Hi, here's the next one: a robotic lawn mower that stays inside a boundary wire, for private gardens and small hotels. Our dealers lose these customers because cheap mowers get stuck on rough ground. Plan on 4,000 a year, with materials and assembly under €550. It has to keep 2,500 m² mown, each spot about every second day, and run six hours on a charge. It should climb 45 % and keep driving with one front wheel in a 30 mm dip. Cut at least 260 mm wide, with the height adjustable anywhere from 30 to 50 mm. It must fit within 600 x 430 x 300 mm to pass under benches and go in a car boot, and weigh no more than 19 kg.

People will treat it badly. It will hit posts: allow 400 N at either front end, 137 mm off centre. Someone will slam a palm on the emergency stop with 150 N, or lift the whole thing by one side, 170 N. I want 9 Nm available at a driven wheel for getting out of a rut. It lives outdoors and gets hosed down, so IPX5. IEC 60335-2-107 applies; the blade must stand still within 2 s of a stop or a lift.

It has to use the charging base we already sell. That has two sprung contacts 50 mm apart, centred, which touch at 75 mm above the ground and push back with about 20 N together. It gives 29.4 V at up to 3 A. Dealers should be able to repair the mower with ordinary hand tools. How you make it and who supplies it is up to you.

The designer's answer:

I start with work and energy. The base's 29.4 V suits seven lithium cells in series, 25.9 V nominal. At an average draw of 43 W, two packs of 2.5 Ah cells would hold 259 Wh and last 6.0 h, with no reserve for ageing. I therefore take 3.5 Ah cells: two 7 Ah packs hold 363 Wh, which gives 8.4 h, and still 6.7 h after a fifth of the capacity is lost. With a 290 mm cut at 0.45 m/s the mower sweeps about 470 m² an hour, or 2,800 m² in six hours. If half of that is overlap, two charges cover the lawn, and two days leave time for them.

I budget 17 kg. On a 45 % slope that pulls back with 17 x 9.81 x 0.41 = 68 N, or 2.7 Nm at each of two wheels of 79 mm radius. A 40 W brushless motor at 3,600 rpm through a 66:1 planetary gearbox turns the wheel at 54.5 rpm, with 5 Nm rated and 9 Nm peak. I buy it complete.

**Where the blade can go**

Putting the blade between the driven wheels would make a short mower. But each gearmotor is 115 mm long and the blade motor's housing about 70 mm across. In one line they take 300 mm, and the wheels and flanges add 64 mm a side: 428 mm, with nothing left for walls under a 430 mm limit. So the blade's axis lies 190 mm ahead of the rear axle, and the width comes to 386 mm.

The blade is a four-point star of hardened stainless sheet, driven directly at 3,000 rpm. A belt would let the motor sit elsewhere, but adds bearings and a wearing part. At the lowest cut the blade runs below the fixed guard, whose edge is 36.5 mm above the ground. I therefore hang a shroud on the motor housing; its edge stays 4 mm under the blade at every height.

**Setting the height inside a sealed hull**

The motor stands in a die-cast aluminium cup that slides through an O-ring in an acetal drum. Aluminium carries the motor's heat out of the closed hull. Cup and drum are both machined on their sliding faces, leaving 0.2 mm of play over some 58 mm. A stainless M8 screw beside the cup moves it from 25 to 60 mm in 28 turns. A motor could do this from the keypad, but the €550 aim decides for a 5 mm hexagon key from below. The owner must take the main key out and tip the mower.

**One beam for rough ground and for bumps**

Four wheels fixed to a stiff hull lift a driven wheel on bumpy lawn. A single front caster avoids that, but it would swing through the space where the charging contacts belong. I choose a front beam that carries two casters and rocks 8 degrees each way on a lengthwise shaft. The casters stand 137 mm off centre, so their heights can differ by 2 x 137 x sin 8° = 38 mm.

Obstacles could be sensed by a floating outer shell. That feels hits from all sides, but needs another large mould and a set of sprung mounts, and the price speaks against it. The rocking shaft can also slide, so the beam becomes the bump sensor. A spring holds it forward with 40 N, twice what the charging base pushes. After 2.5 mm a magnet on the shaft's collar switches a Hall sensor, and a rubber tube takes the last 7 of the 10 mm. At full speed the mower carries 17 x 0.45² / 2 = 1.7 J, an average of 170 N over the full 10 mm.

The 400 N at one end is the hard case: 400 x 137 mm = 55 Nm. The shaft runs in two PTFE-lined bushes 100 mm apart, which see 550 N each. A stainless tube of 18 by 12 mm reaches 121 MPa. At 16 mm outside it would reach 200 MPa, about the yield of annealed 304. The bore passes both nose leads, and an EPDM bellows seals the gap.

Each caster hangs on a bent 8 mm stainless rod whose sleeve turns and slides in two dry polymer bushes. When the nose is lifted, the rod drops 5 mm and a Hall sensor releases the blade relays without the controller.

**Wheels, hull and stop**

The wheel's load acts about 45 mm outside the hull's seat. Two 6001 bearings in a stainless flange carry it, centred 6 and 14 mm from that seat. With the whole 167 N on one wheel the outer bearing takes 167 x 39 / 8 = 814 N, against a static rating near 2.4 kN. A 4 mm key drives the hub: 9 Nm puts 1.5 kN on 18 x 1.5 mm, or 56 MPa.

Tub, guard, beam and wheels are moulded in PBT-GF30, which is stiff and takes up little water. The glossy lid and cover are ASA for sunlight. At 4,000 a year moulds pay for these large shapes. They ask for draft, even walls and cored screw bosses. The flat steel pieces are laser-cut, since the price leaves nothing for stamping dies. Hubs and drive flanges are turned from stainless 303. The tyres are vulcanised onto their wheels and hook behind the rims.

The tub's rim bridges a waist on each side and forms the handles. Lifting there with 170 N bends a 142 mm bar by 170 x 142 / 4 = 6.0 Nm. Its channel section, about 18 by 18 mm with 3 mm walls, sees 15 MPa. The centre of mass lies behind these handles, so a lip under the tail takes the second hand.

The stop button travels 2 mm. Then its skirt lands on the lid, so the lid and not the switch takes a slammed palm. The switch opens a latching relay loop: the wheel drivers lose their supply and the blade motor is braked through resistors.

**Leads, assembly and service**

The packs reach back over the drives' bay, with the main board above them. The blade motor's lead has a slack loop for the height travel, and the nose leads have a loop in the beam and a free bend behind the shaft. After the vent and the key switch I fit the wheel drives, then drum, height screw and cutter. The shaft's bearings, collar and buffer follow, then the complete beam, packs, board, guard and lid. Blade, shroud and wheels come last. For repairs the blade and shroud come off first, so that hands work clear of the edges; the lid's eight screws are then reached from below with a driver.

**Check against the brief**

- Size: met, about 533 x 386 x 264 mm.
- Mass: not shown. The 17 kg is a budget against the limit of 19 kg; the masses of all pieces and leads have to be added up before release, and the mower weighed.
- 2,500 m²: to be tested, since it rests on the overlap and on how often the mower must stop its blade to back up.
- Six hours: to be tested, since it rests on the average draw. At 43 W, packs that have lost a fifth of their 363 Wh last 6.7 h; six hours then allow 48 W.
- 45 % slope: met on torque, 2.7 of 5 Nm; grip on wet grass to be tested.
- 30 mm dip: met on the beam's travel, 38 mm; whether a caster of 43 mm radius climbs out over a steep edge is to be tested.
- 9 Nm at a wheel: met, but only as the drive's peak.
- Cut: met, 290 mm wide and 25 to 60 mm high.
- 400 N at a front end: the shaft holds. The bulkhead that steadies its front end takes about 2.7 kN, or 43 MPa on its bore; it and the tub's bosses under the rear bush are to be tested.
- 150 N on the stop: after the 2 mm stroke the load goes into the lid, whose bending is to be tested.
- 170 N at one side: met, 15 MPa in the bar against a strength of about 130 MPa for PBT-GF30.
- IPX5: to be tested.
- Boundary wire: to be tested; two coils under the beam sense it.
- IEC 60335-2-107: missed until a lifted tail also stops the blade; the rest is to be tested.
- Blade at rest within 2 s: missed for a lifted tail, otherwise to be tested; I estimate 1.9 s of braking, and a lift adds up to 0.1 s before it starts, which leaves nothing in hand. Lifting only the tail leaves the casters loaded, and no other sensor reports that case. Both rear drives must therefore drop when lifted and release the blade relays, as the casters do; their seats and seals have to be worked out anew. The braking resistors must have a lower resistance, with relays and motor checked for the higher current.
- Charging base: met. The contacts are 50 mm apart, with straight faces from 71 to 81 mm above the ground.
- Hand tools: met for screws, nuts, clips and the bellows. Low-profile band clamps may need their own pliers, so weatherproof cable ties hold the bellows; they fit the narrow cuffs and need only side cutters. A worn tyre is replaced with its wheel.
- 4,000 a year: met for the moulds, since 16 mowers on each of 250 working days ask only minutes per piece of one mould for each shape. The hours for machining and assembly have to be worked out.
- €550: not costed. Hand height setting, the beam as bump sensor and laser-cut sheet serve it.

Two other weak spots remain. The beam feels only hits from ahead; behind it the controller has only the motor currents to go by. It therefore brakes the blade to rest before the mower backs up, which costs some mowing time. And at full bump the caster tyres clear the guard by an estimated 4.5 mm with the beam level, so a bump on a rocked beam needs a test.

**Before release**

The model that follows has neither the dropping rear drives with their sensors nor the lower braking resistance. Both must be made before release, and both belong in the costing.

design.py (build123d, millimetres) builds the pieces and their assembly, and ends with product, the parts list, where each made piece names the folder of its shop programs. Part 1 of 3:

FILE: design.py
"""Boundary-wire robotic lawn mower: two driven rear wheels, a rocking front beam on two casters, a four-point star blade."""
import functools
import math

from build123d import *


# The nose points to -x; the rear axle stands over the origin. A plan lists the corners (x, y, radius) of one half, from nose to tail.
SHELL, WALL, THIN = 4.5, 3.5, 3  # walls of the shells and wheels, and of smaller features
DRAFT = 1
PILOT = {4.2: 3.4, 3.5: 2.8, 2.9: 2.35}  # mouths of the cored holes for thread-forming screws
SCREW_RING, VENT_RING, SWITCH_RING, RING_SEAT = (5, 1.5), (10, 1.5), (16, 1.5), 1.15  # O-rings round the holes in the floor
REAMED_TIGHT = 0.08  # bearings and bushes in reamed plastic, and the rubber-cased spindle seal
CLEAR = {2.9: 3.2, 3: 3.4, 3.5: 3.9, 4: 4.5, 4.2: 4.6, 5: 5.5}
RUNNING_PLAY = 0.06  # shafts in plain bushes
BONDED_SEAL = (4.5, 7, 1)  # under the M4 screws that pass into the hull

# Rim: the joint of tub and lid, which falls toward the nose. Heights named _H are measured from it.
RIM_Z, RIM_SLOPE, BAND_H = 194, 2, 18
RIM = Pos(0, 0, RIM_Z) * Rot(0, -RIM_SLOPE, 0)
RIM_PLAN = [(-354, 50, 150), (-345, 102, 150), (-331, 143, 13), (-287, 145.5, 11), (-281, 101, 4), (-166, 101, 20), (-112, 157, 24), (-40, 156, 500), (66, 150, 22), (71, 0, 900)]
HULL_PLAN = RIM_PLAN[:3] + RIM_PLAN[6:]
GROOVE = (2.4, 6.8)  # from the band's outer face
GROOVE_H, SEAL_H, TONGUE_H = 14.5, 4.9, 11
HANDLE_WINDOW = [(-284.5, 127, 3), (-281, 101, 4), (-166, 101, 20), (-136, 132, 1.5), (-142, 137.5, 2)]
HANDLE_POCKET = [(-284, 130, 1.5), (-141, 140.5, 4), (-134, 134.3, 1), (-115, 154, 1), (-286, 143, 1.5)]
LID_SCREWS = [(-302, 114), (-225, 72), (-100, 113), (43, 106)]
LID_SCREW_WAY = 19.8  # under the rim, where a screw is free of its thread

# Tub
WALL_INSET, TUCK_H = 6.8, 33
FLOOR_Z, WING_Z, TAIL_Z, BAY_Z = 108, 119, 152, 50
DECK_Z = FLOOR_Z + SHELL
TUCK_PLAN = [(-346, 42, 140), (-335, 99, 140), (-323.5, 135.5, 6), (-294.5, 137, 4), (-288.5, 92.5, 10), (-162.5, 92.5, 26), (-109, 144, 17), (-40, 137, 200), (58.5, 137, 13), (63, 0, 890)]
WING_PLAN = [(-345, 32, 100), (-330, 98, 140), (-321.5, 134, 6), (-295.5, 135, 4), (-289.5, 90, 10), (-161, 90, 26), (-108, 134, 17), (-40, 132, 200), (56, 131, 13), (61, 0, 890)]
SUMP_PLAN = [(-344.4, 31.5, 60), (-330.5, 88.5, 14), (-160.5, 89.3, 26), (-107.5, 133.2, 17), (45, 129, 10)]
ARCH_R, ARCH_FLARE, ARCH_Y = 70, 13, 118
BAY_X = (-32, 28)
VENT_AT, VENT_D = (44, 66), 10
SWITCH_AT, SWITCH_D, SWITCH_FLATS = (44, -66), 16, 14.6  # the main switch, under the tail
GRIP_X, GRIP_Y, GRIP_H = 57, 48, 14  # a lip under the tail for the second hand, behind the centre of mass
LOOM_X, LOOM_Y = (-203, -178), -70  # cable forks
GUARD_SCREWS = [(-280, 55), (-160, 66), (-123, 96)]

# Lid, cover and keypad, in the rim's frame
SKIRT_H, SKIRT_INSET, UPPER_INSET = 17, 2.2, 6
SKIRT_WALL = 4
COVER_T, COVER_GAP, COVER_CROWN = 4, 0.3, 2.5
COVER_LINE = [(-420, 16.5), (-375, 27), (-310, 38.5), (-222, 51.5), (-163, 58), (-118, 61.5), (-70, 63), (-38, 61.5), (-12, 57), (17, 48), (36, 41), (52, 39.5), (80, 41)]
COVER_PLAN = [(-409, 0, 150), (-403, 39, 8), (-376, 62, 4), (-369, 98, 150), (-353, 138, 22), (-285, 141, 10), (-278, 97, 11), (-170, 97, 22), (-116, 155, 16), (-40, 156, 500), (67, 154, 22), (71, 0, 900)]
COVER_SCREWS = [(-322, 70), (-80, 125), (-100, 40), (22, 70)]
COVER_BOSS = 10
DIMPLE_PLAN, DIMPLE_DEPTH = [(-78, 4.5, 4), (-58, 4.5, 1)], 1
LID_RIBS, LID_RIB_H = [((-120, -120), (-120, 120)), ((-12, -136), (-12, 136)), ((-124, -58), (-8, -58)), ((-124, 58), (-8, 58))], 43
POD_PLAN = [(-282, 49, 12), (-137, 49, 12)]
POD_H, POD_DRAFT, POD_EDGE = 71.5, 2, 1
GUTTER_Y, GUTTER_W = 33, 2.5  # notches that drain the keypad across the pod's rim
FASCIA_T = 1.2
FASCIA_PLAN = [(-262, 10.5, 3), (-277, 13, 1.5), (-277, 45, 8), (-142, 45, 8)]
KEYS, KEY_D = [(-207, 27), (-169, 27)], 22
LAMPS = [(-200, 9), (-200, -9), (-177, 0)]
STOP_X, STOP_D, STOP_PROUD, STOP_TRAVEL = -234, 40, 6.5, 2
STOP_H = POD_H - FASCIA_T + STOP_TRAVEL  # the cap's skirt, which lands on the lid
GUIDE_D, GUIDE_H = 18, (50, 72.7)  # the lid's tube for the plunger; its collar stands above the rain
PLUNGER_D, PLUNGER_L, PLUNGER_PLAY, PLUNGER_SPIGOT = 12, 19.5, 0.1, (6, 6)
PLUNGER_FLANGE, PLUNGER_FOOT = (20, 2), (15.8, 3.5)  # diameter and depth under the tube
PLUNGER_RING, PLUNGER_GROOVE = (8.5, 2), (8.6, 13, 15.6)  # groove: floor, from, to
STOP_SWITCH_H, STOP_BOARD_SIZE, STOP_BOARD_SCREWS, STOP_SOCKET = 13, (36, 44), [(0, 17), (0, -17)], (-13, 0)
TIP, TIP_GAP = (10, 6), 0.3  # a rubber cushion between plunger and switch
TIP_H = GUIDE_H[0] - PLUNGER_FOOT[1]
STOP_BOARD_H = TIP_H - TIP[1] - TIP_GAP - STOP_SWITCH_H
STOP_POSTS = [(STOP_X + x, y) for x, y in STOP_BOARD_SCREWS]
RAIN_PINS = [(-270, 4.5)]
KEYBOARD_H = POD_H - WALL - 8  # top of the keypad board
KEYBOARD_PLAN = [(-277, 41, 8), (-146, 41, 6)]
KEYBOARD_SCREWS = [(-252, 32), (-188, 36), (-152, 0)]
KEYBOARD_WINDOW = (22, 44)  # for the stop button's tube and posts
KEYPAD_SOCKET = (-165, 0)
RADIO, RADIO_H, RADIO_SCREWS = (46, 60, 14), 45, [(-50, 36), (-50, -36)]
BOARD_T = 1.6
BUTTON_SPRING = {"wire": 1.1, "outer": 18.4, "active_coils": 4.5, "free_length": 38, "fitted_length": GUIDE_H[0] - PLUNGER_FLANGE[1] - STOP_BOARD_H}

# Guard
GUARD_PLAN = [(-353, 0, 150), (-344, 57, 150), (-312, 108, 60), (-309, 140, 20), (-266, 171, 30), (-160, 182, 900), (-85, 187, 5), (-84, 147, 20), (-66, 128, 20), (-36, 66, 30)]
GUARD_TOP = [(-328, 0, 100), (-321, 42, 60), (-305, 70, 20), (-293, 82, 10), (-262, 90, 20), (-160, 96, 100), (-94, 134, 5), (-76, 131, 8), (-66.5, 123, 8), (-38, 64, 28)]
GUARD_EDGE_Z, GUARD_SHOULDER_Z, GUARD_CHAMFER = 36.5, 71, (6, 9.5)
GUARD_DOME = [(0.3, 94), (0.62, 103.5), (1, FLOOR_Z)]  # share of the way to the top, height
GUARD_SLOTS = [((-293, -122), (-253, -163)), ((-264, -123), (-222, -168)), ((-234, -121), (-194, -170)), ((-208, -125), (-169, -171)), ((-183, -130), (-145, -171)), ((-150, -136), (-120, -173))]
SLOT_W, ACCESS_D = 8, 10.5
COMB_START, COMB_PITCH, COMB_GAP = 9, 12.7, 6.8
COMB_DEPTHS = [4.5] * 15 + [5.5, 7.5, 9.5, 12] + [13] * 10  # from the rear corner to the nose
GUARD_EYE_R = 66.2  # a pilot on the drum plate
GUARD_GATE = (50, 76)  # half width and top of the rear wall's gap for the shroud

# Rear wheels; the drive's own z runs outward from the flange's seat on the tub
AXLE_Z = WHEEL_R = 79
WHEEL_Y, TYRE_W, TYRE_PARTING = 191, 50, 21
TEETH, TOOTH_PHASE, TOOTH_W, CROWN_R = 16, 2, 12, 70
CAP_GRIP = 0.02  # caps are moulded this share over their bores
TYRE_HOOK = (2, 3)  # each tyre is vulcanised onto its wheel, with a lip of this depth and width behind the rim
DISC_R, WHEEL_RIM_R, WHEEL_CAP_R, WHEEL_WEB = 55, 59, 20, 13
WHEEL_RIM_Z = TYRE_HOOK[1] - TYRE_W
DRIVE_Y, DRIVE_D, GEARBOX_L, WHEEL_MOTOR_L, GEAR_RATIO = 129, 42, 55, 60, 66
MOTOR_SHAFT_D, GEARBOX_TAP = 5, 11
AXLE_D, GEARBOX_PCD, FLANGE_PCD, FLANGE_D, FLANGE_T, FLANGE_L = 12, 35, 58, 68, 6, 25
HUB_D, HUB_NECK_D, HUB_PCD, HUB_TAP, HUB_Z = 36, 18, 27, 11, (18, 31, 49)
AXLE_SEAT = 27.98  # N7
KEY_W, KEYWAY_W, KEY_TOP = 4, 4.04, 7.8  # keyway to DIN 6885
END_WASHER_T, AXLE_WASHER_D = 2, 18  # the axle's washer seals the keyway
FLANGE_BODY_D, AXLE_BEARING, AXLE_SEAL, WHEEL_RIBS = 44, (12, 28, 8), (HUB_NECK_D, 24, 4), 12  # seats for 6001 bearings and a lip seal

# Cutter; its own z starts under the blade
BLADE_X, BLADE_R, BLADE_T = -190, 145, 1.5
CUT_LOW, CUT_SET, CUT_HIGH = 25, 45, 60
BLADE_ROOT, BLADE_TIP_W, BLADE_PCD, BLADE_EYE, BEVEL_ANGLE, BEVEL_FROM = 33, 10, 34, 16, 25, 70
SPINDLE_D, BLADE_HUB_D, BLADE_HUB_L = 10, 48, 16
CUP_R, CUP_Z, CUP_L = 35, 25, 110
CUP_PLAY, CUP_STOCK = 0.1, 0.4  # each side of its turned outside
CUTTER_D, CUTTER_L, CUTTER_PCD = 57, 76, 38
ARM_T = 4
HUB_TOP, HUB_DISH = BLADE_T + BLADE_HUB_L, BLADE_T + BLADE_HUB_L - 3
CUP_TOP, CUTTER_Z = CUP_Z + CUP_L, CUP_Z + WALL
ARM_FOOT, ARM_HEAD = CUP_TOP - ARM_T - 2, CUP_TOP + 10
CUP_TURNED = ARM_FOOT - 0.5
MOTOR_RING = (48, 2)
SHROUD_R, SHROUD_EDGE, SHROUD_SHOULDER, SHROUD_BRIM_R = 152.5, -4, 9, 133  # its edge stays 4 under the blade at every height
SHROUD_Z, SHROUD_PCD, SHROUD_SPOKES, SPOKE_W, SHROUD_TAP = 16, 60, 6, 12, 8.5  # its seat on the cup's bosses
DRUM_L, DRUM_SPIGOT, SPIGOT_R = CUT_LOW + CUP_TURNED - DECK_Z - 1, 20.5, 38.2  # above and under the deck
DRUM_PCD, DRUM_SEAL_R, DRUM_WAIST, DRUM_PLATE_T = 102, 42, 11, 3
CUP_RING, CUP_GROOVE = (69, 2.5), (73.9, 5, 8.4)  # groove: floor, from, to
PLATE_Z = FLOOR_Z - DRUM_PLATE_T

# Height screw, at its height over the lawn
SCREW_OFFSET, SCREW_PITCH, SHANK_D, SCREW_FOOT_Z = 56, 1.25, 10, 96
SCREW_SHOULDER_Z, SCREW_TOP_Z = CUT_LOW + ARM_FOOT, CUT_HIGH + ARM_HEAD  # the cutter's two stops
SCREW_SOCKET, SCREW_RELIEF, SCREW_TAP = (5, 5), (6.3, 3), 8  # hexagon for a 5 mm key
SHANK_RING, SHANK_GLAND = (SHANK_D, 2), (13.3, 2.6)
SHIM, CLIP, STOP_WASHER = (10.1, 16, 1), (8, 16, 1), (4.3, 12, 1.6)  # the clips' grooves are to DIN 6799
SHANK_LEAD_IN, END_FLOAT = (0.6, 2), 0.3  # for the O-ring; and under the plate, for the scatter of floor and plate
LOWER_SHIM_Z = PLATE_Z - END_FLOAT - SHIM[2]
CLIP_GROOVES = [(LOWER_SHIM_Z - CLIP[2] - 0.05, LOWER_SHIM_Z), (DECK_Z + SHIM[2], DECK_Z + SHIM[2] + CLIP[2] + 0.05)]
DRUM_HOLES = [((0, 0), 2 * SPIGOT_R + 0.3), ((SCREW_OFFSET, 0), SHANK_D + 0.3)]

# Front beam and its pivot
BEAM_PLAN = [(-453, 0, 200), (-449, 37, 8), (-438, 49, 8), (-429, 103, 250), (-410, 159, 9), (-361, 159, 9), (-377, 82, 60), (-393, 46, 30)]
BEAM_CROWN = [(-448, 0, 200), (-444, 35, 6), (-433, 47, 8), (-424, 102, 245), (-406, 154, 5), (-366, 154, 5), (-382, 83, 60), (-403, 45, 30)]
BEAM_Z, SEAM_Z, BEAM_TOP_Z, BEAM_RISE, BEAM_CHAMFER, BEAM_DRAFT = 97, 154, 164, 4.5, 5, 2
SADDLE_PLAN = [(-462, 31, 2), (-432, 45, 20), (-365, 97, 2)]
SADDLE_LINE = [(0, 163.7), (45, 164.3), (72, 167), (104, 174)]  # y, z
LIP_H, LIP_INSET, SEAM_GAP = 3, 1.6, 0.5
BEAM_GASKET, GASKET_SQUEEZE = (3, 2), 0.6  # width and thickness
GASKET_Z = SEAM_Z + LIP_H - BEAM_GASKET[1] + GASKET_SQUEEZE
CHIN = [(68, -432, -412, 32), (72, -436, -409.5, 34), (88, -437, -408, 34.5)]  # z, front, rear, half width
NOSE_SLOPE = 28
POT_AT, POT_D, POT_Z = (-417, 61), 21, 82
COIL_Z, COIL_L, POT_DRAIN_D = POT_Z + THIN + 1.5, 21, 3  # each coil stands on two ribs over a drain
PAD_W, PAD_Z, PAD_T = 54, (114, 146), 2.5
CONTACT_D, CONTACT_Y, CONTACT_X = 4, 25, (-439.5, -419)
CONTACT_PATH = [(CONTACT_X[0], 0, 81), (CONTACT_X[0], 0, 66), (CONTACT_X[1], 0, 66), (CONTACT_X[1], 0, 83.5)]
CONTACT_BEND, CONTACT_THREAD = 5, 12.5
CONTACT_BOSS_D, CONTACT_SEAT_Z = 8, CHIN[0][0] + THIN + 1.5  # a boss keeps the nut off the thread's end
DRAIN_X, DRAIN_D, TERMINAL_REACH = -422, 4, 8
BEAM_SCREWS, BEAM_JOINT_Z = [(-406.5, 43), (-395, 100)], 144
NOSE_BOARD_PLAN = [(-442, 28, 4), (-431, 46, 10), (-422, 102, 30), (-405, 146, 4), (-382, 146, 4), (-384, 128, 6), (-403, 112, 6), (-412, 60, 20), (-418, 30, 20)]
NOSE_BOARD_Z, NOSE_BOARD_SCREWS = 150.6, [(-430, 24), (-415, 88), (-403, 124)]
NOSE_SOCKET_X, CONTACT_SOCKET, COIL_SOCKET = -429, (-424, 42), (-419, 71)
PIVOT_Z, SHAFT_D, SHAFT_BORE = 134, 18, 12
TUB_PAD_X, TUB_PAD_R, TUB_PAD_PCD, TUB_BORE = -354, 24, 37, 25.4
BEAM_PAD_X, BEAM_PAD_R, BEAM_PAD_PCD = -386, 19.5, 31
BEARER_FLANGE, BEARER_L, BUSH_L, SHAFT_FLANGE_T, COLLAR_L, COLLAR_D = 4, 38, 10, 4, 14, 32
PILLOW_X, PILLOW_L, PILLOW_SCREW, PILLOW_BOSS_D = -274, 12, (7, 24), 10  # the rear bearer
PILLOW_BOSSES = [(PILLOW_X + PILLOW_SCREW[0], side * PILLOW_SCREW[1]) for side in (1, -1)]
SHAFT_L, SHAFT_PILOT, BULKHEAD_X = PILLOW_X + PILLOW_L + 1 - BEAM_PAD_X, 23, -406.5  # behind and inside the beam's pad
ROCK, BUMP = 8, 10
BEARER_NOSE = TUB_PAD_X - BEAM_PAD_X - SHAFT_FLANGE_T - BUMP
PIN_D, PIN_L, PIN_REACH, MAGNET = 8, 10, 19.5, (6, 3)
DOG, DOG_ANGLES, COLLAR_Z = (4, 3), (140, 220), TUB_PAD_X + BEARER_L - BEAM_PAD_X  # the collar screws' points enter holes in the shaft
COLLAR_X = BEAM_PAD_X + COLLAR_Z + COLLAR_L / 2
BUMP_BOARD_AT, BUMP_BOARD_SIZE, BUMP_BOARD_SCREWS, BUMP_SOCKET = (COLLAR_X - 2, 30, 128.5), (34, 26), [(-12, 0), (12, 0)], (0, 8)
BUMP_POSTS = [(BUMP_BOARD_AT[0] + x, BUMP_BOARD_AT[1] + y) for x, y in BUMP_BOARD_SCREWS]
BOOT_CRESTS, BOOT_ROOTS = [(2.5, 26), (9.5, 25.4), (15, 24.8), (20.5, 24.2), (26, 23.6)], [(6.8, 22.3), (12.3, 21.3), (17.8, 20.8), (23.3, 20.4), (28.6, 20.2)]  # along the shaft, inner radius
BOOT_WALL, BOOT_CUFF, BOOT_GRIP, BOOT_BEAD = 2, 5.8, 0.98, 0.6  # its cuffs are moulded under size and clamped behind the two flanges
CUFF_TIE, TIE_HEAD = (2.5, 1.1), (5, 3.6, 4.6)  # width and thickness; length, height and width
BUMP_SPRING = {"wire": 1.8, "outer": 23, "active_coils": 5, "free_length": 49, "fitted_length": PILLOW_X - COLLAR_X - COLLAR_L / 2}
BUFFER = (24, 32, 25)  # a rubber tube round the spring, which takes the blow once the sensor has switched
NOSE_LEAD_D, NOSE_LEAD_Y = 4, 2.4  # two leads side by side

# Casters
CASTER_R, CASTER_W, CASTER_DISC_R, CASTER_CAP_R, CASTER_GROOVES = 43, 36, 36, 22.5, 14
SWIVEL_X, CASTER_Y, TRAIL = -391, 137, 24
SWIVELS = [(SWIVEL_X, -CASTER_Y), (SWIVEL_X, CASTER_Y)]
STEM_D = 25.4 * 5 / 16  # fits the 8 mm bore of 608 bearings
STEM_BEND = 10
STEM_TOP_Z, STEM_THREAD, LIFT_DROP = 141, 13, 5
RING_BORE, RING_D, RING_T = 8.1, 12, 3
STEM_PATH = [(0, 0, STEM_TOP_Z), (0, 0, 87), (-16, 27, 77), (TRAIL, 27, CASTER_R), (TRAIL, -14, CASTER_R)]
SOCKET_Z, SOCKET_D, SPRING_SEAT_Z = 125, 20.5, 117
SLEEVE_D, SLEEVE_FLANGE, SLEEVE_STEP_Z = (12, 10), (16, 2), 108  # lower and upper journal
SWIVEL_PLAY = 0.15  # off both journals, since the plastic bushes close when they are pressed in
SWIVEL_BUSH_L, SWIVEL_SEAT_L, BUSH_FLANGE = 6, 6.3, (8, 1)  # the flange is so much wider than the bore
SLEEVE_Z = (BEAM_Z - BUSH_FLANGE[1], SOCKET_Z + BUSH_FLANGE[1] + LIFT_DROP)  # its flange's top, and the nut's seat
LIFT_SPRING = {"wire": 0.7, "outer": 11.6, "active_coils": 4, "free_length": 21, "fitted_length": SPRING_SEAT_Z - SLEEVE_STEP_Z}
CASTER_BEARING_Z = (-22, -32)  # from the wheel's outer face
CASTER_RIM_Z = TYRE_HOOK[1] - CASTER_W

# Batteries and main board
PACK, PACK_AT, SHELF_T = (135, 70, 42), (-43.3, 49), 2
PACK_TOP = DECK_Z + SHELF_T + PACK[2]
FOAM, FOAM_CORNER, FOAM_SQUEEZE = (70, 56, 3), 5, 1
CLAMP_Z = PACK_TOP + FOAM[2] - FOAM_SQUEEZE
CLAMP_SIZE, CLAMP_T, CLAMP_BEND, CLAMP_LEG_X, CLAMP_FOOT_Y, CLAMP_SCREWS, BOSS_Z = (108, 170), 3, 3, (-86, -38), 110, [(-76, 103), (-48, 103)], 126.5
STANDOFF = (4.2, 12)
MAIN_X, MAIN_Z, MAIN_SIZE = -62, CLAMP_Z + STANDOFF[1], (108, 200)
MAIN_SCREWS = [(-47, 78), (47, 78), (-47, 0), (47, 0)]
SOCKETS = {"left motor": (44, -38), "right motor": (44, 38), "left battery": (40, -64), "right battery": (40, -90), "blade motor": (-12.5, 94), "bump": (-48, 58),
           "nose": (-44, -52), "charge": (-44, -66), "keypad": (-42, -24), "radio": (-12, -78), "stop": (30, 92), "switch": (-14, -93)}  # on the main board


def tan(degrees):
    return math.tan(math.radians(degrees))


def both(points):
    """The points and their mirror images on the other side."""
    return [*points, *((x, -y, *rest) for x, y, *rest in reversed(points) if y)]


def circle_of(pcd, count=4, start=45):
    return [(pcd / 2 * math.cos(a), pcd / 2 * math.sin(a)) for a in (math.radians(start + k * 360 / count) for k in range(count))]


def drawn_in(corners, inset):
    """The corners (x, y, radius) of an outline that lies inset inside the given one."""
    points = [Vector(x, y) for x, y, _ in corners]
    hand = math.copysign(1, sum(a.cross(b).Z for a, b in zip(points, points[1:] + points[:1])))
    inner = []
    for k, (point, corner) in enumerate(zip(points, corners)):
        u, v = (point - points[k - 1]).normalized(), (points[(k + 1) % len(points)] - point).normalized()
        apex = point + Vector(-u.Y - v.Y, u.X + v.X) * (hand * inset / (1 + u.dot(v)))
        inner.append((apex.X, apex.Y, max(corner[2] - math.copysign(1, u.cross(v).Z * hand) * inset, 0.8)))
    return inner


def rounded(corners, inset=0.0):
    """A sketch through corners (x, y, radius), drawn in by inset."""
    points = [Vector(x, y) for x, y, _ in corners]
    arcs = []
    for k, (x, y, radius) in enumerate(drawn_in(corners, inset)):
        u, v = (points[k] - points[k - 1]).normalized(), (points[(k + 1) % len(points)] - points[k]).normalized()
        apex, turn = Vector(x, y), math.atan2(u.cross(v).Z, u.dot(v))
        leg = radius * math.tan(abs(turn) / 2)
        arcs.append((apex - u * leg, apex + (v - u).normalized() * radius * (1 / math.cos(turn / 2) - 1), apex + v * leg))
    edges = [edge for arc, after in zip(arcs, arcs[1:] + arcs[:1]) for edge in (Edge.make_three_point_arc(*arc), Edge.make_line(arc[2], after[0]))]
    face = Face(Wire(edges))
    return face if face.normal_at().Z > 0 else -face


def plan(half, inset=0.0):
    return rounded(both(half), inset)


def mirror_y(shape):
    return shape.mirror(Plane.XZ)


def paired(*shapes):
    return [*shapes, *map(mirror_y, shapes)]


def spread(places, *shapes):
    """A copy of each shape at each place."""
    return [(place if isinstance(place, Location) else Pos(place)) * shape for place in places for shape in shapes]


def disc(d, x=0, y=0):
    return Pos(x, y) * Face(Wire.make_circle(d / 2))


def at(z, sketch):
    return Pos(0, 0, z) * sketch


def on_rim(h, sketch):
    return Pos(0, 0, h) * RIM * sketch


def radial(angle, z, r=0.0):
    """A place whose own z points away from the axis."""
    return Pos(0, 0, z) * Rot(0, 0, angle) * Rot(0, 90, 0) * Pos(0, 0, r)


def lofted(*sketches, ruled=True):
    return Solid.make_loft([sketch.outer_wire() for sketch in sketches], ruled)


def section(points, plane=Plane.XZ):
    """A sketch through points, upright unless another plane is named; a third number rounds its corner."""
    face = Face(Wire.make_polygon([Vector(*point[:2]) for point in points]))
    for x, y, radius in (point for point in points if len(point) == 3):
        face = face.fillet_2d(radius, [face.vertices().sort_by_distance((x, y, 0))[0]])
    return plane * face


def peg(d, z0, z1, draft=0.0):
    """A round boss or core pin, d across at z0, that narrows toward z1."""
    base = Plane((0, 0, z0), z_dir=(0, 0, z1 - z0))
    length = abs(z1 - z0)
    return Solid.make_cone(d / 2, d / 2 - length * tan(draft), length, base) if draft else Solid.make_cylinder(d / 2, length, base)


def pilot(screw, mouth, floor):
    return peg(PILOT[screw], mouth, floor, 0.6)


def reamed_seat(d, mouth, floor, stock=0.0):
    """A seat with its lead-in and the drill's cone; with stock, the cored hole that it is drilled from."""
    r, way = (d - REAMED_TIGHT) / 2, math.copysign(1, floor - mouth)
    cored = r - stock - abs(floor - mouth) * tan(DRAFT) * bool(stock)
    return Solid.revolve(section([(0, mouth - way), (r + 0.4, mouth - way), (r + 0.4, mouth), (r - stock, mouth + way * (0.4 + stock)), (cored, floor - way * stock),
                                  (0, floor + way * (cored * tan(31) - stock))]), 360, Axis.Z)


def ring_seat(size, z):
    """A recess for an O-ring in a face that looks down."""
    bore, cord = size
    return peg(bore + 2 * cord + 0.4, z - 1, z + RING_SEAT)


def rib(a, b, z0, z1, thick=2.2, draft=0.7):
    """A rib from a to b, rooted at z0."""
    way, less = Vector(*b) - Vector(*a), 2 * abs(z1 - z0) * tan(draft)
    place = Pos((Vector(*a) + Vector(*b)) / 2) * Rot(0, 0, math.degrees(math.atan2(way.Y, way.X)))
    return lofted(at(z0, place * Face.make_rect(way.length, thick)), at(z1, place * Face.make_rect(way.length - less, thick - less)))


def wire_path(points, radius):
    """Straights and bends through points."""
    points, edges = [Vector(*point) for point in points], []
    start = points[0]
    for before, point, after in zip(points, points[1:], points[2:]):
        u, v = (point - before).normalized(), (after - point).normalized()
        leg = radius * tan(u.get_angle(v) / 2)
        edges += [Edge.make_line(start, point - u * leg), Edge.make_tangent_arc(point - u * leg, u, point + v * leg)]
        start = point + v * leg
    return Wire([*edges, Edge.make_line(start, points[-1])])


SIDES = (Rot(0, 0, 0), Rot(0, 0, 180))
DRIVES = [side * Pos(0, -DRIVE_Y, AXLE_Z) * Rot(90, 0, 0) for side in SIDES]
TUB_PAD = Pos(TUB_PAD_X, 0, PIVOT_Z) * Rot(0, -90, 0)
BEAM_PAD = Pos(BEAM_PAD_X, 0, PIVOT_Z) * Rot(0, 90, 0)


# Skins: each gives the outside of a shell, or with an inset the room in it

@functools.cache
def tub_form(inset=0.0):
    lean = tan(DRAFT)
    bay = [(BAY_X[0], ARCH_Y - 0.6, 3), (BAY_X[1] - 0.6, ARCH_Y - 0.6, 3)]
    with BuildPart() as recess:
        arch = [(0, -60), (ARCH_R + inset - 2, -60), (ARCH_R + inset, -4), (ARCH_R + inset + ARCH_FLARE, 10), (ARCH_R + inset + ARCH_FLARE, 40), (0, 40)]
        revolve(DRIVES[0] * section(arch), Axis((0, 0, AXLE_Z), (0, 1, 0)))
        split(bisect_by=Plane((0, inset - ARCH_Y, BAY_Z), z_dir=(0, -1, -lean)))
    with BuildPart() as form:
        loft([on_rim(bool(inset), plan(RIM_PLAN, WALL_INSET + inset)), on_rim(-BAND_H + 1, plan(RIM_PLAN, WALL_INSET + inset + 0.35)),
              on_rim(-TUCK_H, plan(TUCK_PLAN, inset)), at(WING_Z + inset, plan(WING_PLAN, inset))], ruled=True)
        loft([at(WING_Z + inset, plan(SUMP_PLAN, inset)), at(FLOOR_Z + inset, plan(SUMP_PLAN, inset + 1))], ruled=True)
        add(paired(recess.part), mode=Mode.SUBTRACT)
        tail = [(BAY_X[1] - inset, BAY_Z), (100, BAY_Z), (100, TAIL_Z + inset), (BAY_X[1] - inset + (TAIL_Z - BAY_Z) * lean, TAIL_Z + inset)]
        extrude(section(tail), 200, both=True, mode=Mode.SUBTRACT)
        loft([at(BAY_Z + inset, plan(bay, inset)), at(FLOOR_Z + inset, plan(bay, inset - (FLOOR_Z - BAY_Z) * lean))], ruled=True)
    return form.part


@functools.cache
def under_cover(drop=0.0):
    """All that lies under the cover's crowned top, lowered by drop."""
    sections = []
    for y, sag in ((-170, COVER_CROWN), (0, 0), (170, COVER_CROWN)):
        line = [Vector(x, y, h - sag - drop) for x, h in COVER_LINE]
        feet = [line[-1], Vector(line[-1].X, y, -30), Vector(line[0].X, y, -30), line[0]]
        sections.append(Wire([Edge.make_spline(line), *(Edge.make_line(a, b) for a, b in zip(feet, feet[1:]))]))
    return Solid.make_loft(sections)


def cover_height(x, y):
    return max(point.Z for point, _ in under_cover().find_intersection_points(Axis((x, y, 0), (0, 0, 1))))


def pod_form(inset=0.0):
    pod = lofted(at(20, plan(POD_PLAN, inset - (POD_H - inset - 20) * tan(POD_DRAFT))), at(POD_H - inset, plan(POD_PLAN, inset)))
    return pod if inset else pod.fillet(POD_EDGE, pod.faces().sort_by(Axis.Z)[-1].edges())


@functools.cache
def lid_form(inset=0.0):
    with BuildPart() as form:
        loft([at(5, plan(RIM_PLAN, UPPER_INSET + inset)), at(70, plan(RIM_PLAN, UPPER_INSET + inset + 65 * tan(DRAFT)))], ruled=True)
        add(under_cover(COVER_T + COVER_GAP + inset), mode=Mode.INTERSECT)
        low, skirt = -(TONGUE_H + 1) * bool(inset), inset * SKIRT_WALL / SHELL
        loft([at(low, plan(RIM_PLAN, SKIRT_INSET + skirt + low * tan(DRAFT))), at(SKIRT_H - skirt - 1, plan(RIM_PLAN, SKIRT_INSET + skirt + 0.3)),
              at(SKIRT_H - skirt, plan(RIM_PLAN, SKIRT_INSET + skirt + 1.2))], ruled=True)
        add(pod_form(inset * WALL / SHELL))
    return form.part


@functools.cache
def guard_form(inset=0.0):
    eave_z = GUARD_SHOULDER_Z + GUARD_CHAMFER[1]
    eave = [(x + dx, y - dy, r) for (x, y, r), (dx, dy) in zip(GUARD_PLAN, [(4, 0), (3, 1), (2, 1), (5, 3), (3, GUARD_CHAMFER[0]), (0, GUARD_CHAMFER[0]), (0, GUARD_CHAMFER[0]), (0, 0), (0, 0), (0, 0)])]
    blend = lambda share: [tuple(a + (b - a) * share for a, b in zip(low, high)) for low, high in zip(eave, GUARD_TOP)]
    eave_ring = at(eave_z - 0.7 * inset, plan(eave, 1.2 + inset))
    with BuildPart() as form:
        loft([at(GUARD_EDGE_Z - inset, plan(GUARD_PLAN, inset)), at(GUARD_SHOULDER_Z - 0.35 * inset, plan(GUARD_PLAN, 0.9 + inset)), eave_ring], ruled=True)
        loft([eave_ring, *(at(z - inset * (0.7 + 0.3 * share), plan(blend(share), 1.2 + inset)) for share, z in GUARD_DOME)])
    return form.part


@functools.cache
def beam_form(inset=0.0):
    """Chin and pots are thinner than the body."""
    lean, top, body = tan(BEAM_DRAFT), SEAM_Z + (LIP_H + 1) * bool(inset), inset * SHELL / THIN
    brow_z, brow_x, rear, half = CHIN[-1]
    throat = (brow_z + 30, brow_x - 30 * tan(NOSE_SLOPE), rear + 2, half + 1)
    rows = [at(z + inset * rise, plan([(front, wide, 5), (back, wide, 8)], inset)) for (z, front, back, wide), rise in zip([*CHIN, throat], (1, 0.4, 0.25, 0))]
    pot = peg(POT_D - 2 * inset, BEAM_Z + body + 1, POT_Z + inset, BEAM_DRAFT)
    with BuildPart() as form:
        loft([at(BEAM_Z + body, plan(BEAM_PLAN, body + (SEAM_Z - BEAM_Z - body) * lean)), at(top, plan(BEAM_PLAN, body + (SEAM_Z - top) * lean))], ruled=True)
        with Locations(*both([POT_AT])):
            add(pot.fillet(THIN + 0.8 - inset, pot.faces().sort_by(Axis.Z)[0].edges()))
        slope = Plane((brow_x + 1.13 * body + 0.3, 0, brow_z), z_dir=(1, 0, tan(NOSE_SLOPE)))
        split(bisect_by=slope)
        add(lofted(*rows) & lofted(at(CHIN[0][0] - 1, plan(BEAM_PLAN, body + 3.3)), at(SEAM_Z, plan(BEAM_PLAN, body + 0.3))))
    return form.part


@functools.cache
def beam_cover_form(inset=0.0):
    """Each half rises toward its caster. The front edge is chamfered and the rear one rounded; a saddle lies between two creases that fade toward the rear."""
    rising = lambda z, sketch: Pos(0, 0, z) * Rot(BEAM_RISE, 0, 0) * sketch
    side = inset * SHELL / THIN
    flank = [tuple(a + (b - a) * share for a, b in zip(low, high)) for low, high, share in zip(BEAM_PLAN, BEAM_CROWN, [0.5] * 5 + [0.4, 0.35, 0.3])]
    shoulder = rising(BEAM_TOP_Z - BEAM_CHAMFER - 0.2 * inset, plan(BEAM_PLAN, side + 0.3))
    with BuildPart() as half:
        loft([at(SEAM_Z - 20, plan(BEAM_PLAN, side - 0.5)), shoulder], ruled=True)
        loft([shoulder, rising(BEAM_TOP_Z - BEAM_CHAMFER / 2 - 0.6 * inset, plan(flank, 0.15 + (side + 0.7 * inset) / 2)), rising(BEAM_TOP_Z - inset, plan(BEAM_CROWN, 0.7 * inset))])
        split(bisect_by=Plane.XZ, keep=Keep.BOTTOM)
        split(bisect_by=Plane.XY.offset(SEAM_Z + SEAM_GAP - 2 * bool(inset)))
    line = [Vector(-470, y, z - inset) for y, z in [*((-y, z) for y, z in SADDLE_LINE[:0:-1]), *SADDLE_LINE]]
    hollow = Solid.extrude(Face(Wire([Edge.make_spline(line), Edge.make_line(line[-1], line[0])])), (120, 0, 0))
    creases = lofted(at(BEAM_TOP_Z - 1 - inset, plan(SADDLE_PLAN, -0.4 * inset)), at(BEAM_TOP_Z + 9 - inset, plan(SADDLE_PLAN, -0.4 * inset - 10)))
    with BuildPart() as form:
        add(paired(half.part))
        add(hollow & creases, mode=Mode.SUBTRACT)
    return form.part


# Body shells

def band_form(inset, top, bottom):
    return lofted(on_rim(top, plan(RIM_PLAN, inset - top * tan(0.8))), on_rim(bottom, plan(RIM_PLAN, inset - bottom * tan(0.8))))


def tub_column(x, y, d, below, top_h):
    """A tapered screw column, d across at its top, from the tub's underside up to the rim."""
    foot = (WING_Z if x < RIM_PLAN[3][0] else TAIL_Z if x > BAY_X[1] else FLOOR_Z) - below
    top = on_rim(top_h, disc(d, x, y))
    centre = top.center()
    return lofted(at(foot, disc(d + 2 * (centre.Z - foot) * tan(0.7), centre.X, centre.Y)), top)


def side_pad(radius, pcd, screw, length):
    """A round seat with four screw bosses; its face lies at z = 0 and it stands on a wall at -length."""
    with BuildPart() as pad:
        add(peg(2 * radius + 2 * length * tan(DRAFT), -length, 0, DRAFT))
        with PolarLocations(pcd / 2, 4, 45):
            add(peg(2 * screw + 2 * length * tan(DRAFT), -length, 0, DRAFT))
    return pad.part


def drive_bore():
    return peg(DRIVE_D + 1.4, 1, -22, 0.6)


def bearer_bore():
    return peg(TUB_BORE, 1, -18, 0.6)


def shaft_bore():
    return peg(SHAFT_D + 0.1, 1, -SHAFT_PILOT - 1)


def pad_relief(inner, outer, pcd, screw, depth):
    """Pockets that keep a pad's walls even between its screw bosses."""
    with BuildPart() as pockets:
        revolve(section([(inner, 1), (outer, 1), (outer - depth * tan(DRAFT), -depth), (inner + depth * tan(DRAFT), -depth)]), Axis.Z)
        with PolarLocations(pcd / 2, 4, 45):
            add(peg(2 * screw + 0.6, -depth - 1, 2, DRAFT), mode=Mode.SUBTRACT)
    return pockets.part


def drum_holes():
    return DRUM_HOLES + [(point, CLEAR[4.2]) for point in circle_of(DRUM_PCD)]


def switch_section(play=0.0):
    """The main switch's barrel; two flats keep it from turning."""
    return disc(SWITCH_D + play) & Face.make_rect(SWITCH_FLATS + play, 2 * SWITCH_D)


def make_tub():
    window = lofted(on_rim(-BAND_H - 1, rounded(HANDLE_WINDOW, -0.3)), on_rim(1, rounded(HANDLE_WINDOW)))
    pocket = lofted(on_rim(-BAND_H - 1, rounded(HANDLE_POCKET)), on_rim(-WALL, rounded(HANDLE_POCKET, 0.3)))
    groove = band_form(GROOVE[0], 1, -GROOVE_H) - lofted(on_rim(2, plan(RIM_PLAN, GROOVE[1] + 0.05)), on_rim(-GROOVE_H - 1, plan(RIM_PLAN, GROOVE[1] - 0.25)))
    band_z = (RIM * Pos(TUCK_PLAN[0][0], 0, -BAND_H)).position.Z
    slide_draft = rib((TUB_PAD_X - 6, 0), (TUB_PAD_X + 12, 0), band_z - 5, band_z + 5, 2 * TUB_PAD_R + 6).split(Plane((TUCK_PLAN[0][0], 0, band_z), z_dir=(-tan(DRAFT), 0, -1)))
    pack_x, pack_y = PACK_AT[0] - PACK[0] / 2 - 1.6, PACK[1] / 2 + 1.6
    stop_y = PIN_D / 2 + (PIN_REACH - 1) * tan(ROCK) + 2.2
    root = DECK_Z - 1
    pads = [*spread(DRIVES, side_pad(DRIVE_D / 2 + 4.2, FLANGE_PCD, 4.2, 13)), TUB_PAD * side_pad(TUB_PAD_R - 0.2, TUB_PAD_PCD, 3.5, 12.5)]
    columns = [tub_column(x, y, 14.6, -1, 0) for x, y in both(LID_SCREWS)]
    bosses = spread(both(GUARD_SCREWS + CLAMP_SCREWS), peg(9, root, BOSS_Z, DRAFT)) + spread(BUMP_POSTS, peg(7, root, BUMP_BOARD_AT[2], DRAFT))
    pillow_x, pillow_y = PILLOW_BOSSES[0]
    pillow_seat = paired(Pos(pillow_x, pillow_y) * peg(PILLOW_BOSS_D, PIVOT_Z, root, -DRAFT), rib((pillow_x - 16, pillow_y), (pillow_x + 26, pillow_y), root, PIVOT_Z - 4, 3),
                         rib((pillow_x, pillow_y), (pillow_x, pillow_y + 22), root, PIVOT_Z - 4.5, 3))
    battery_ribs = paired(rib((pack_x, 24), (pack_x, 74), root, DECK_Z + 14), *(rib((-106, PACK_AT[1] + side * pack_y), (-38, PACK_AT[1] + side * pack_y), root, DECK_Z + 12) for side in (1, -1)))
    rocking_stops = paired(rib((COLLAR_X - 7, stop_y), (COLLAR_X + BUMP + 7, stop_y), root, DECK_Z + 6.5, 4.4), *(rib((COLLAR_X + dx, stop_y), (COLLAR_X + dx, 23), root, DECK_Z + 6, 3) for dx in (-4, 4, 12)))
    floor_ribs = paired(rib((-322, 50), (-290, 42), root, DECK_Z + 6), rib((-268, 76), (-243, 50), root, DECK_Z + 6))
    grip = rib((GRIP_X, -GRIP_Y), (GRIP_X, GRIP_Y), TAIL_Z + 1, TAIL_Z - GRIP_H, SHELL, DRAFT)
    grip = grip.fillet(1.6, grip.edges().filter_by(lambda edge: edge.center().Z < TAIL_Z))
    cable_forks = [rib((x, LOOM_Y + side * 3.5), (x, LOOM_Y + side * 7.5), root, DECK_Z + 24, 3) for x in LOOM_X for side in (1, -1)]
    tunnels = [tub_column(x, y, 9.8, 2, -WALL) for x, y in both(LID_SCREWS)] + spread([RIM * Pos(p) for p in both(LID_SCREWS)], peg(CLEAR[4.2], 1, -WALL - 1))
    pilots = [*spread(both(GUARD_SCREWS), pilot(4.2, FLOOR_Z - 1, BOSS_Z - 2.5)), *spread(both(CLAMP_SCREWS), pilot(4.2, BOSS_Z + 1, root + 0.5)),
              *spread(BUMP_POSTS, pilot(2.9, BUMP_BOARD_AT[2] + 1, DECK_Z)), *spread(PILLOW_BOSSES, pilot(4.2, PIVOT_Z + 1, DECK_Z + 2))]
    floor_holes = [Pos(BLADE_X + x, y) * peg(d, FLOOR_Z - 1, DECK_Z + 1) for (x, y), d in drum_holes()]
    ring_seats = [*spread([(BLADE_X + x, y) for x, y in circle_of(DRUM_PCD)], ring_seat(SCREW_RING, FLOOR_Z)), Pos(BLADE_X + SCREW_OFFSET, 0) * peg(SHANK_GLAND[0], FLOOR_Z - 1, FLOOR_Z + SHANK_GLAND[1])]
    tail_holes = [*spread([VENT_AT], peg(VENT_D, TAIL_Z - 1, TAIL_Z + SHELL + 1), ring_seat(VENT_RING, TAIL_Z)),
                  *spread([SWITCH_AT], Solid.extrude(at(TAIL_Z - 1, switch_section(0.2)), (0, 0, SHELL + 2)), ring_seat(SWITCH_RING, TAIL_Z))]
    drive_seats = spread(DRIVES, drive_bore(), peg(DRIVE_D + 5.4, 1, -1.5), *spread(circle_of(FLANGE_PCD), pilot(4.2, 1, -12)))
    bearer_seat = spread([TUB_PAD], bearer_bore(), pad_relief(TUB_BORE / 2 + 2.8, TUB_PAD_R - 2.8, TUB_PAD_PCD, 3.5, 9), *spread(circle_of(TUB_PAD_PCD), pilot(3.5, 1, -10)))
    with BuildPart() as tub:
        # The rim's band; where it bridges the waist it is a carrying handle
        loft([on_rim(0, plan(HULL_PLAN)), on_rim(-BAND_H + 1, plan(HULL_PLAN, 0.3)), on_rim(-BAND_H, plan(HULL_PLAN, 1.5))], ruled=True)
        add([*paired(window, pocket), slide_draft], mode=Mode.SUBTRACT)
        add([tub_form(), *pads])
        add([tub_form(SHELL), groove], mode=Mode.SUBTRACT)
        add(columns + bosses + pillow_seat + battery_ribs + rocking_stops + floor_ribs + cable_forks + [grip])
        add([*tunnels, *pilots, *floor_holes, *ring_seats, *tail_holes, *drive_seats, *bearer_seat], mode=Mode.SUBTRACT)
    return tub.part


def make_lid_seal():
    """Soft closed-cell EPDM sponge, 35 kPa at a quarter's squeeze, so that it does not bow the lid between its screws."""
    with BuildPart() as seal:
        extrude(plan(RIM_PLAN, GROOVE[0] + 0.3), SEAL_H)
        extrude(plan(RIM_PLAN, GROOVE[1] - 0.3), SEAL_H, mode=Mode.SUBTRACT)
    return seal.part


@functools.cache
def pocket_floor(x, y):
    """Height at which a boss of the cover stands on the lid."""
    return round(cover_height(x, y) - COVER_T - COVER_BOSS, 1)


def make_lid(stock=0.0):
    pod_inside, (foot, collar), bore = POD_H - WALL, GUIDE_H, PLUNGER_D / 2
    seats = [(Pos(x, y), pocket_floor(x, y)) for x, y in both(COVER_SCREWS)]
    hanging = [*spread(both(LID_SCREWS), peg(14.4, 66, 14.5, DRAFT)), *(place * peg(15.4, h + 16, h - THIN, DRAFT) for place, h in seats), *spread(RADIO_SCREWS, peg(7.2, 62, RADIO_H, DRAFT))]
    ribs = [rib(a, b, 66, LID_RIB_H - 0.5 * k, 2.4) for k, (a, b) in enumerate(LID_RIBS)]
    bosses = spread(both(LID_SCREWS), peg(9.2, 15, 0, DRAFT)) + spread(both(KEYBOARD_SCREWS + RAIN_PINS), peg(6.8, pod_inside + 1, KEYBOARD_H, DRAFT))
    bosses += spread(STOP_POSTS, peg(6.8, pod_inside + 1, STOP_BOARD_H, 0.6))
    guide = Pos(STOP_X, 0) * Solid.revolve(section([(0, foot), (GUIDE_D / 2 - 0.3, foot), (GUIDE_D / 2, pod_inside + 1), (GUIDE_D / 2 - 0.5, collar), (0, collar)]), 360, Axis.Z)
    guide_bore = [(0, foot), (bore + 0.7, foot), (bore - stock / 2, foot + 1.5), (bore - 2 * stock, collar), (0, collar)]
    wells = spread(both(LID_SCREWS), peg(9.4, 66, 17, DRAFT), pilot(4.2, -1, 14.5))
    pockets = [place * hole for place, h in seats for hole in (peg(10.2, h + 18, h, DRAFT), peg(CLEAR[3.5], h + 1, h - THIN - 1))]
    pilots = spread(both(KEYBOARD_SCREWS), pilot(2.9, KEYBOARD_H - 1, pod_inside + 0.6)) + spread(RADIO_SCREWS, pilot(2.9, RADIO_H - 1, RADIO_H + 10))
    pilots += spread(STOP_POSTS, pilot(2.9, STOP_BOARD_H - 1, STOP_BOARD_H + 12))
    gutters = paired(*(rib((x - 6, GUTTER_Y), (x + 6, GUTTER_Y), POD_H + 1, POD_H - FASCIA_T, GUTTER_W, 5) for x, _, _ in POD_PLAN))
    openings = [Pos(p) * peg(d, POD_H + 1, pod_inside - 0.5) for points, d in ((both(KEYS), KEY_D - 4), (LAMPS, 3.4)) for p in points]
    with BuildPart() as lid:
        add(hanging + ribs)
        add(under_cover(COVER_T + COVER_GAP + THIN / 2), mode=Mode.INTERSECT)
        with BuildPart():
            add(lid_form())
            loft([at(1, plan(RIM_PLAN, GROOVE[0] + 1)), at(-TONGUE_H, plan(RIM_PLAN, GROOVE[0] + 1.15))], ruled=True)  # the tongue that presses the seal
            add(lid_form(SHELL), mode=Mode.SUBTRACT)
        add(bosses)
        add(wells + pockets + pilots + openings + gutters + spread(both(RAIN_PINS), peg(3.1, POD_H + 1, KEYBOARD_H - 1)), mode=Mode.SUBTRACT)
        extrude(at(POD_H - FASCIA_T, plan(FASCIA_PLAN, -0.15)), 2, mode=Mode.SUBTRACT)
        add(guide)
        add(Pos(STOP_X, 0) * Solid.revolve(section(guide_bore), 360, Axis.Z), mode=Mode.SUBTRACT)
    return lid.part


def make_cover():
    seats = [(Pos(x, y), pocket_floor(x, y)) for x, y in both(COVER_SCREWS)]
    with BuildPart() as cover:
        loft([at(0, plan(COVER_PLAN, -1)), at(66, plan(COVER_PLAN, 0.3))], ruled=True)
        add(under_cover(), mode=Mode.INTERSECT)
        add(under_cover(COVER_T), mode=Mode.SUBTRACT)
        fillet(max(cover.faces(), key=lambda face: face.area * face.normal_at().Z).edges(), 1.8)
        add(pod_form(-0.4), mode=Mode.SUBTRACT)
        extrude(at(cover_height(DIMPLE_PLAN[1][0], 0) - DIMPLE_DEPTH, plan(DIMPLE_PLAN)), 3, mode=Mode.SUBTRACT)
        add([place * peg(7.6, h + COVER_BOSS + 1.5, h, DRAFT) for place, h in seats])
        add([place * pilot(3.5, h - 1, h + COVER_BOSS + 0.8) for place, h in seats], mode=Mode.SUBTRACT)
    return cover.part


def make_fascia():
    """A soft mat; each key is a skin over an opening in the lid, with a pip that presses its switch."""
    with BuildPart() as fascia:
        extrude(plan(FASCIA_PLAN), FASCIA_T)
        rim = Solid.revolve(section([(KEY_D / 2 - 1.6, FASCIA_T), (KEY_D / 2, FASCIA_T), (KEY_D / 2 - 0.4, FASCIA_T + 0.5), (KEY_D / 2 - 1.2, FASCIA_T + 0.5)]), 360, Axis.Z)
        with Locations(*both(KEYS)):
            add([rim, peg(3, 0, -0.4, 10)])
        with Locations(*LAMPS):
            add(peg(4.4, FASCIA_T, FASCIA_T + 0.4, 40))
        with Locations((STOP_X, 0)):
            Hole((STOP_D + 0.8) / 2)
    return fascia.part

def make_stop_button():
    """A cap that sheds the rain over the lid's collar; its skirt stands on z = 0."""
    r, top, boss = STOP_D / 2, POD_H + STOP_PROUD - STOP_H, GUIDE_H[0] + PLUNGER_L - STOP_H
    hole, roof = PLUNGER_SPIGOT[0] / 2 - 0.04, top - 3
    with BuildPart() as button:
        revolve(section([(0, top), (r - 8, top, 60), (r - 0.1, top - 0.7, 2.6), (r, 0), (r - 2.2, 0), (r - 2.3, roof - 0.6, 0.8), (r - 8, roof), (PLUNGER_D / 2 - 0.5, roof), (PLUNGER_D / 2 - 0.6, boss),
                         (hole + 0.3, boss), (hole, boss + 0.3), (hole, boss + PLUNGER_SPIGOT[1] + 0.5), (0, boss + PLUNGER_SPIGOT[1] + 0.5)]), Axis.Z)
    return button.part


def make_stop_plunger():
    """Its flange, whose top is z = 0, stops under the lid's tube; the knurled spigot takes the cap, the foot centres the spring and carries the tip."""
    r, (spigot, length), (floor, low, high) = (PLUNGER_D - PLUNGER_PLAY) / 2, PLUNGER_SPIGOT, PLUNGER_GROOVE
    (flange, thick), (foot, depth) = PLUNGER_FLANGE, PLUNGER_FOOT
    with BuildPart() as plunger:
        revolve(section([(0, -depth), (foot / 2 - 0.5, -depth), (foot / 2, 0.5 - depth), (foot / 2, -thick), (flange / 2, -thick), (flange / 2, 0), (r, 0), (r, low), (floor / 2, low), (floor / 2, high), (r, high),
                         (r, PLUNGER_L - 0.5), (r - 0.5, PLUNGER_L), (spigot / 2, PLUNGER_L), (spigot / 2, PLUNGER_L + length - 0.5), (spigot / 2 - 0.5, PLUNGER_L + length), (0, PLUNGER_L + length)]), Axis.Z)
    return plunger.part


def comb_gaps():
    """The notches of the comb, evenly spaced along the guard's edge, and the gap in its rear wall."""
    edge = Wire(plan(GUARD_PLAN).outer_wire().edges())
    start = edge.param_at_point(edge.closest_points(Vector(*GUARD_PLAN[6][:2]))[0])
    forward = -math.copysign(1, edge.tangent_at(start).X)
    gaps = []
    for k, depth in enumerate(COMB_DEPTHS):
        place = (start + forward * (COMB_START + k * COMB_PITCH) / edge.length) % 1
        way = edge.tangent_at(place)
        face = Plane(edge.position_at(place) + Vector(0, 0, GUARD_EDGE_Z), x_dir=way, z_dir=(way.Y, -way.X, 0)).offset(-6)
        gaps.append(Solid.extrude(section([(-COMB_GAP / 2 - 0.4, -2), (COMB_GAP / 2 + 0.4, -2), (COMB_GAP / 2 - 0.8, depth), (0.8 - COMB_GAP / 2, depth)], face), face.z_dir * 12))
    (half, top), rear = GUARD_GATE, GUARD_PLAN[-1][0]
    return [*paired(*gaps), rib((rear - 2, -half - 2), (rear - 2, half + 2), GUARD_EDGE_Z - 2, top, 16, 3)]


def guard_slots():
    return paired(*(rib(a, b, FLOOR_Z + 2, GUARD_SHOULDER_Z + 4, SLOT_W + 0.4) for a, b in GUARD_SLOTS))


def access_holes():
    """A driver reaches the lid's screws through the guard."""
    return spread([place_of(RIM, x, y, -LID_SCREW_WAY)[:2] for x, y in both(LID_SCREWS[:3])], peg(ACCESS_D - 0.5, FLOOR_Z + 1, GUARD_EDGE_Z - 1, -0.6))


def make_guard():
    holes = [Pos(p) * peg(d, GUARD_SHOULDER_Z, FLOOR_Z + 1) for points, d in (([(BLADE_X, 0)], 2 * GUARD_EYE_R), (both(GUARD_SCREWS), CLEAR[4.2])) for p in points]
    with BuildPart() as guard:
        add(guard_form())
        add(guard_form(SHELL), mode=Mode.SUBTRACT)
        add(comb_gaps() + guard_slots() + access_holes() + holes, mode=Mode.SUBTRACT)
    return guard.part


# Front beam

def make_beam(stock=0.0):
    root, chin, contacts = BEAM_Z + THIN - 1, CHIN[0][0], both([(CONTACT_X[1], CONTACT_Y)])
    sockets = spread(SWIVELS, peg(SOCKET_D, root, SOCKET_Z, 0.7))
    bulkhead = rib((BULKHEAD_X, -38), (BULKHEAD_X, 38), BEAM_Z + SHELL - 1, PIVOT_Z + SHAFT_D / 2 + 4.5, 4.2, 0.6)  # holds the shaft's end, so that its screws take no moment
    coil_ribs = spread(both([POT_AT]), *(rib((x, -7), (x, 7), POT_Z + THIN - 1, COIL_Z, 1.8) for x in (-3.5, 3.5)))
    columns = spread(both(BEAM_SCREWS), peg(14, root, BEAM_JOINT_Z, 0.7))
    cheeks = paired(*(rib((CONTACT_X[1] - 12, CONTACT_Y + side * 3), (CONTACT_X[1] - 5, CONTACT_Y + side * 3), chin + 1, chin - 2.5, 1.8) for side in (1, -1)))
    nut_seats = spread(contacts, peg(CONTACT_BOSS_D, CONTACT_SEAT_Z, chin + THIN - 0.2, -DRAFT))
    lower, upper = SLEEVE_D
    bush_seats = spread(SWIVELS, reamed_seat(lower + 2, BEAM_Z, BEAM_Z + SWIVEL_SEAT_L, stock), peg(lower + 0.8, BEAM_Z, SPRING_SEAT_Z, 0.6), peg(upper + 0.4, SPRING_SEAT_Z, SOCKET_Z),
                        reamed_seat(upper + 2, SOCKET_Z, SOCKET_Z - SWIVEL_SEAT_L, stock))
    tunnels = spread(both(BEAM_SCREWS), peg(8.8, BEAM_Z - 1, BEAM_JOINT_Z - THIN, 0.6), peg(CLEAR[3.5], BEAM_JOINT_Z - THIN - 1, BEAM_JOINT_Z + 1))
    contact_holes = spread(contacts, peg(CONTACT_D + 0.2, chin - 1, CONTACT_SEAT_Z + 1), peg(9.6, chin - 0.2, chin + 2.6, 45))
    drains = [Pos(DRAIN_X, 0) * peg(DRAIN_D, chin - 1, chin + THIN + 1), *spread(both([POT_AT]), peg(POT_DRAIN_D, POT_Z - 1, COIL_Z))]
    shaft_seat = spread([BEAM_PAD], shaft_bore(), peg(SHAFT_D + 2, 0.2, -0.9, 45), pad_relief(SHAFT_D / 2 + 3, BEAM_PAD_R - 2.8, BEAM_PAD_PCD, 3.5, 6), *spread(circle_of(BEAM_PAD_PCD), pilot(3.5, 1, -9)))
    with BuildPart() as beam:
        add([beam_form(), BEAM_PAD * side_pad(BEAM_PAD_R - 0.2, BEAM_PAD_PCD, 3.5, 9.5)])
        loft([at(SEAM_Z - 1, plan(BEAM_PLAN, LIP_INSET)), at(GASKET_Z, plan(BEAM_PLAN, LIP_INSET + 0.05))], ruled=True)  # the lip that locates the cover and carries its gasket
        add(beam_form(THIN), mode=Mode.SUBTRACT)
        add(sockets + columns + cheeks + nut_seats + coil_ribs + [bulkhead])
        add(bush_seats + tunnels + contact_holes + shaft_seat + drains, mode=Mode.SUBTRACT)
    return beam.part


def make_beam_gasket():
    with BuildPart() as gasket:
        extrude(plan(BEAM_PLAN, LIP_INSET), BEAM_GASKET[1])
        extrude(plan(BEAM_PLAN, LIP_INSET + BEAM_GASKET[0]), BEAM_GASKET[1], mode=Mode.SUBTRACT)
    return gasket.part


def make_beam_cover():
    roof = lambda y: BEAM_TOP_Z - THIN + abs(y) * tan(BEAM_RISE) * (abs(y) > SADDLE_LINE[2][0])
    posts = [(Pos(x, y), roof(y), foot, screw) for points, foot, screw in ((BEAM_SCREWS, BEAM_JOINT_Z, 3.5), (NOSE_BOARD_SCREWS, NOSE_BOARD_Z, 2.9)) for x, y in both(points)]
    with BuildPart() as cover:
        add(beam_cover_form())
        add(beam_cover_form(THIN), mode=Mode.SUBTRACT)
        loft([at(SEAM_Z - 1, plan(BEAM_PLAN, 1.35)), at(SEAM_Z + LIP_H, plan(BEAM_PLAN, 1.5))], ruled=True, mode=Mode.SUBTRACT)
        add([place * peg(2 * screw + 0.8, top + 0.8, foot, 0.7) for place, top, foot, screw in posts])
        add([place * pilot(screw, foot - 1, top) for place, top, foot, screw in posts], mode=Mode.SUBTRACT)
    return cover.part


def make_nose_pad():
    lean = tan(BEAM_DRAFT)
    face = lambda inset: lofted(*(at(z, plan(BEAM_PLAN, inset + (SEAM_Z - z) * lean)) for z in (BEAM_Z, SEAM_Z)))
    with BuildPart() as pad:
        extrude(Plane.YZ.offset(-460) * rounded(both([(PAD_Z[0], PAD_W / 2, 2.5), (PAD_Z[1], PAD_W / 2, 2.5)])).rotate(Axis.Z, 90), 20)
        add(face(-PAD_T), mode=Mode.INTERSECT)
        add(face(0), mode=Mode.SUBTRACT)
        fillet(pad.faces().sort_by(Axis.X)[0].edges(), 1.5)
    return pad.part


def make_contact():
    with BuildPart() as contact:
        sweep(Plane(CONTACT_PATH[0]) * disc(CONTACT_D), wire_path(CONTACT_PATH, CONTACT_BEND))
    return contact.part


def make_bearer(stock=0.0):
    """Carries the front bush of the beam's shaft; its nose is the bump stop, and its tail stops the collar."""
    nose, bore = BEARER_NOSE, SHAFT_D / 2 + 0.15
    with BuildPart() as bearer:
        revolve(section([(bore, nose), (11.9, nose), (12, nose - 3.5), (13.1, nose - 4.5), (13.2, BEARER_FLANGE), (TUB_PAD_R - 0.6, BEARER_FLANGE), (TUB_PAD_R - 0.3 + BOOT_BEAD, BEARER_FLANGE - 1.5),
                         (TUB_PAD_R - 0.2 + BOOT_BEAD, 0), (TUB_BORE / 2 - 0.15, 0), (TUB_BORE / 2 - 0.6, 0.6 - BEARER_L), (TUB_BORE / 2 - 1.2, -BEARER_L), (bore + 0.5, -BEARER_L), (bore, nose - BUSH_L)]), Axis.Z)
        add(reamed_seat(SHAFT_D + 2, nose, nose - BUSH_L, stock), mode=Mode.SUBTRACT)
        with PolarLocations(TUB_PAD_PCD / 2, 4, 45):
            Hole(CLEAR[3.5] / 2)
    return bearer.part


def make_pillow_block(stock=0.0):
    """Carries the rear bush, on the x axis. Its face at x = 0 seats spring and buffer, and its ears drop over two bosses of the tub."""
    (x, y), along = PILLOW_SCREW, Rot(0, 90, 0)
    hub = [(SHAFT_D / 2 + 0.2, 0), (BUFFER[1] / 2 + 1.5, 0), (BUFFER[1] / 2 + 1.5, 2.6), (13.4, 3.4), (13.2, PILLOW_L), (SHAFT_D / 2 + 0.2, PILLOW_L)]
    ear = [(Pos(x, y) * peg(13.8, 0, z, DRAFT), rib((x, 11), (x, y), 0, z, 9.5, DRAFT)) for z in (WALL, -2)]
    with BuildPart() as pillow:
        add([along * Solid.revolve(section(hub), 360, Axis.Z), *paired(*ear[0], *ear[1])])
        with Locations(*both([PILLOW_SCREW])):
            add([peg(PILLOW_BOSS_D + 0.25, -3, 0, DRAFT), peg(CLEAR[4.2], -1, 4)], mode=Mode.SUBTRACT)
        add(along * reamed_seat(SHAFT_D + 2, PILLOW_L, PILLOW_L - BUSH_L, stock), mode=Mode.SUBTRACT)
    return pillow.part


def make_bump_buffer():
    return ring(*BUFFER)


def make_beam_shaft():
    with BuildPart() as shaft:
        add(peg(SHAFT_D - RUNNING_PLAY, -SHAFT_PILOT, SHAFT_L))
        Hole(SHAFT_BORE / 2)
        chamfer(shaft.edges().filter_by(GeomType.CIRCLE), 0.5)
        add([radial(angle, COLLAR_Z + COLLAR_L / 2) * peg(DOG[0] + 0.1, 0, SHAFT_D) for angle in DOG_ANGLES], mode=Mode.SUBTRACT)
    return shaft.part


def make_shaft_flange():
    with BuildPart() as flange:
        add(peg(2 * (BEAM_PAD_R - 0.2 + BOOT_BEAD), 0, SHAFT_FLANGE_T))
        Hole(SHAFT_D / 2 + 0.05)
        with PolarLocations(BEAM_PAD_PCD / 2, 4, 45):
            Hole(CLEAR[3.5] / 2)
    return flange.part
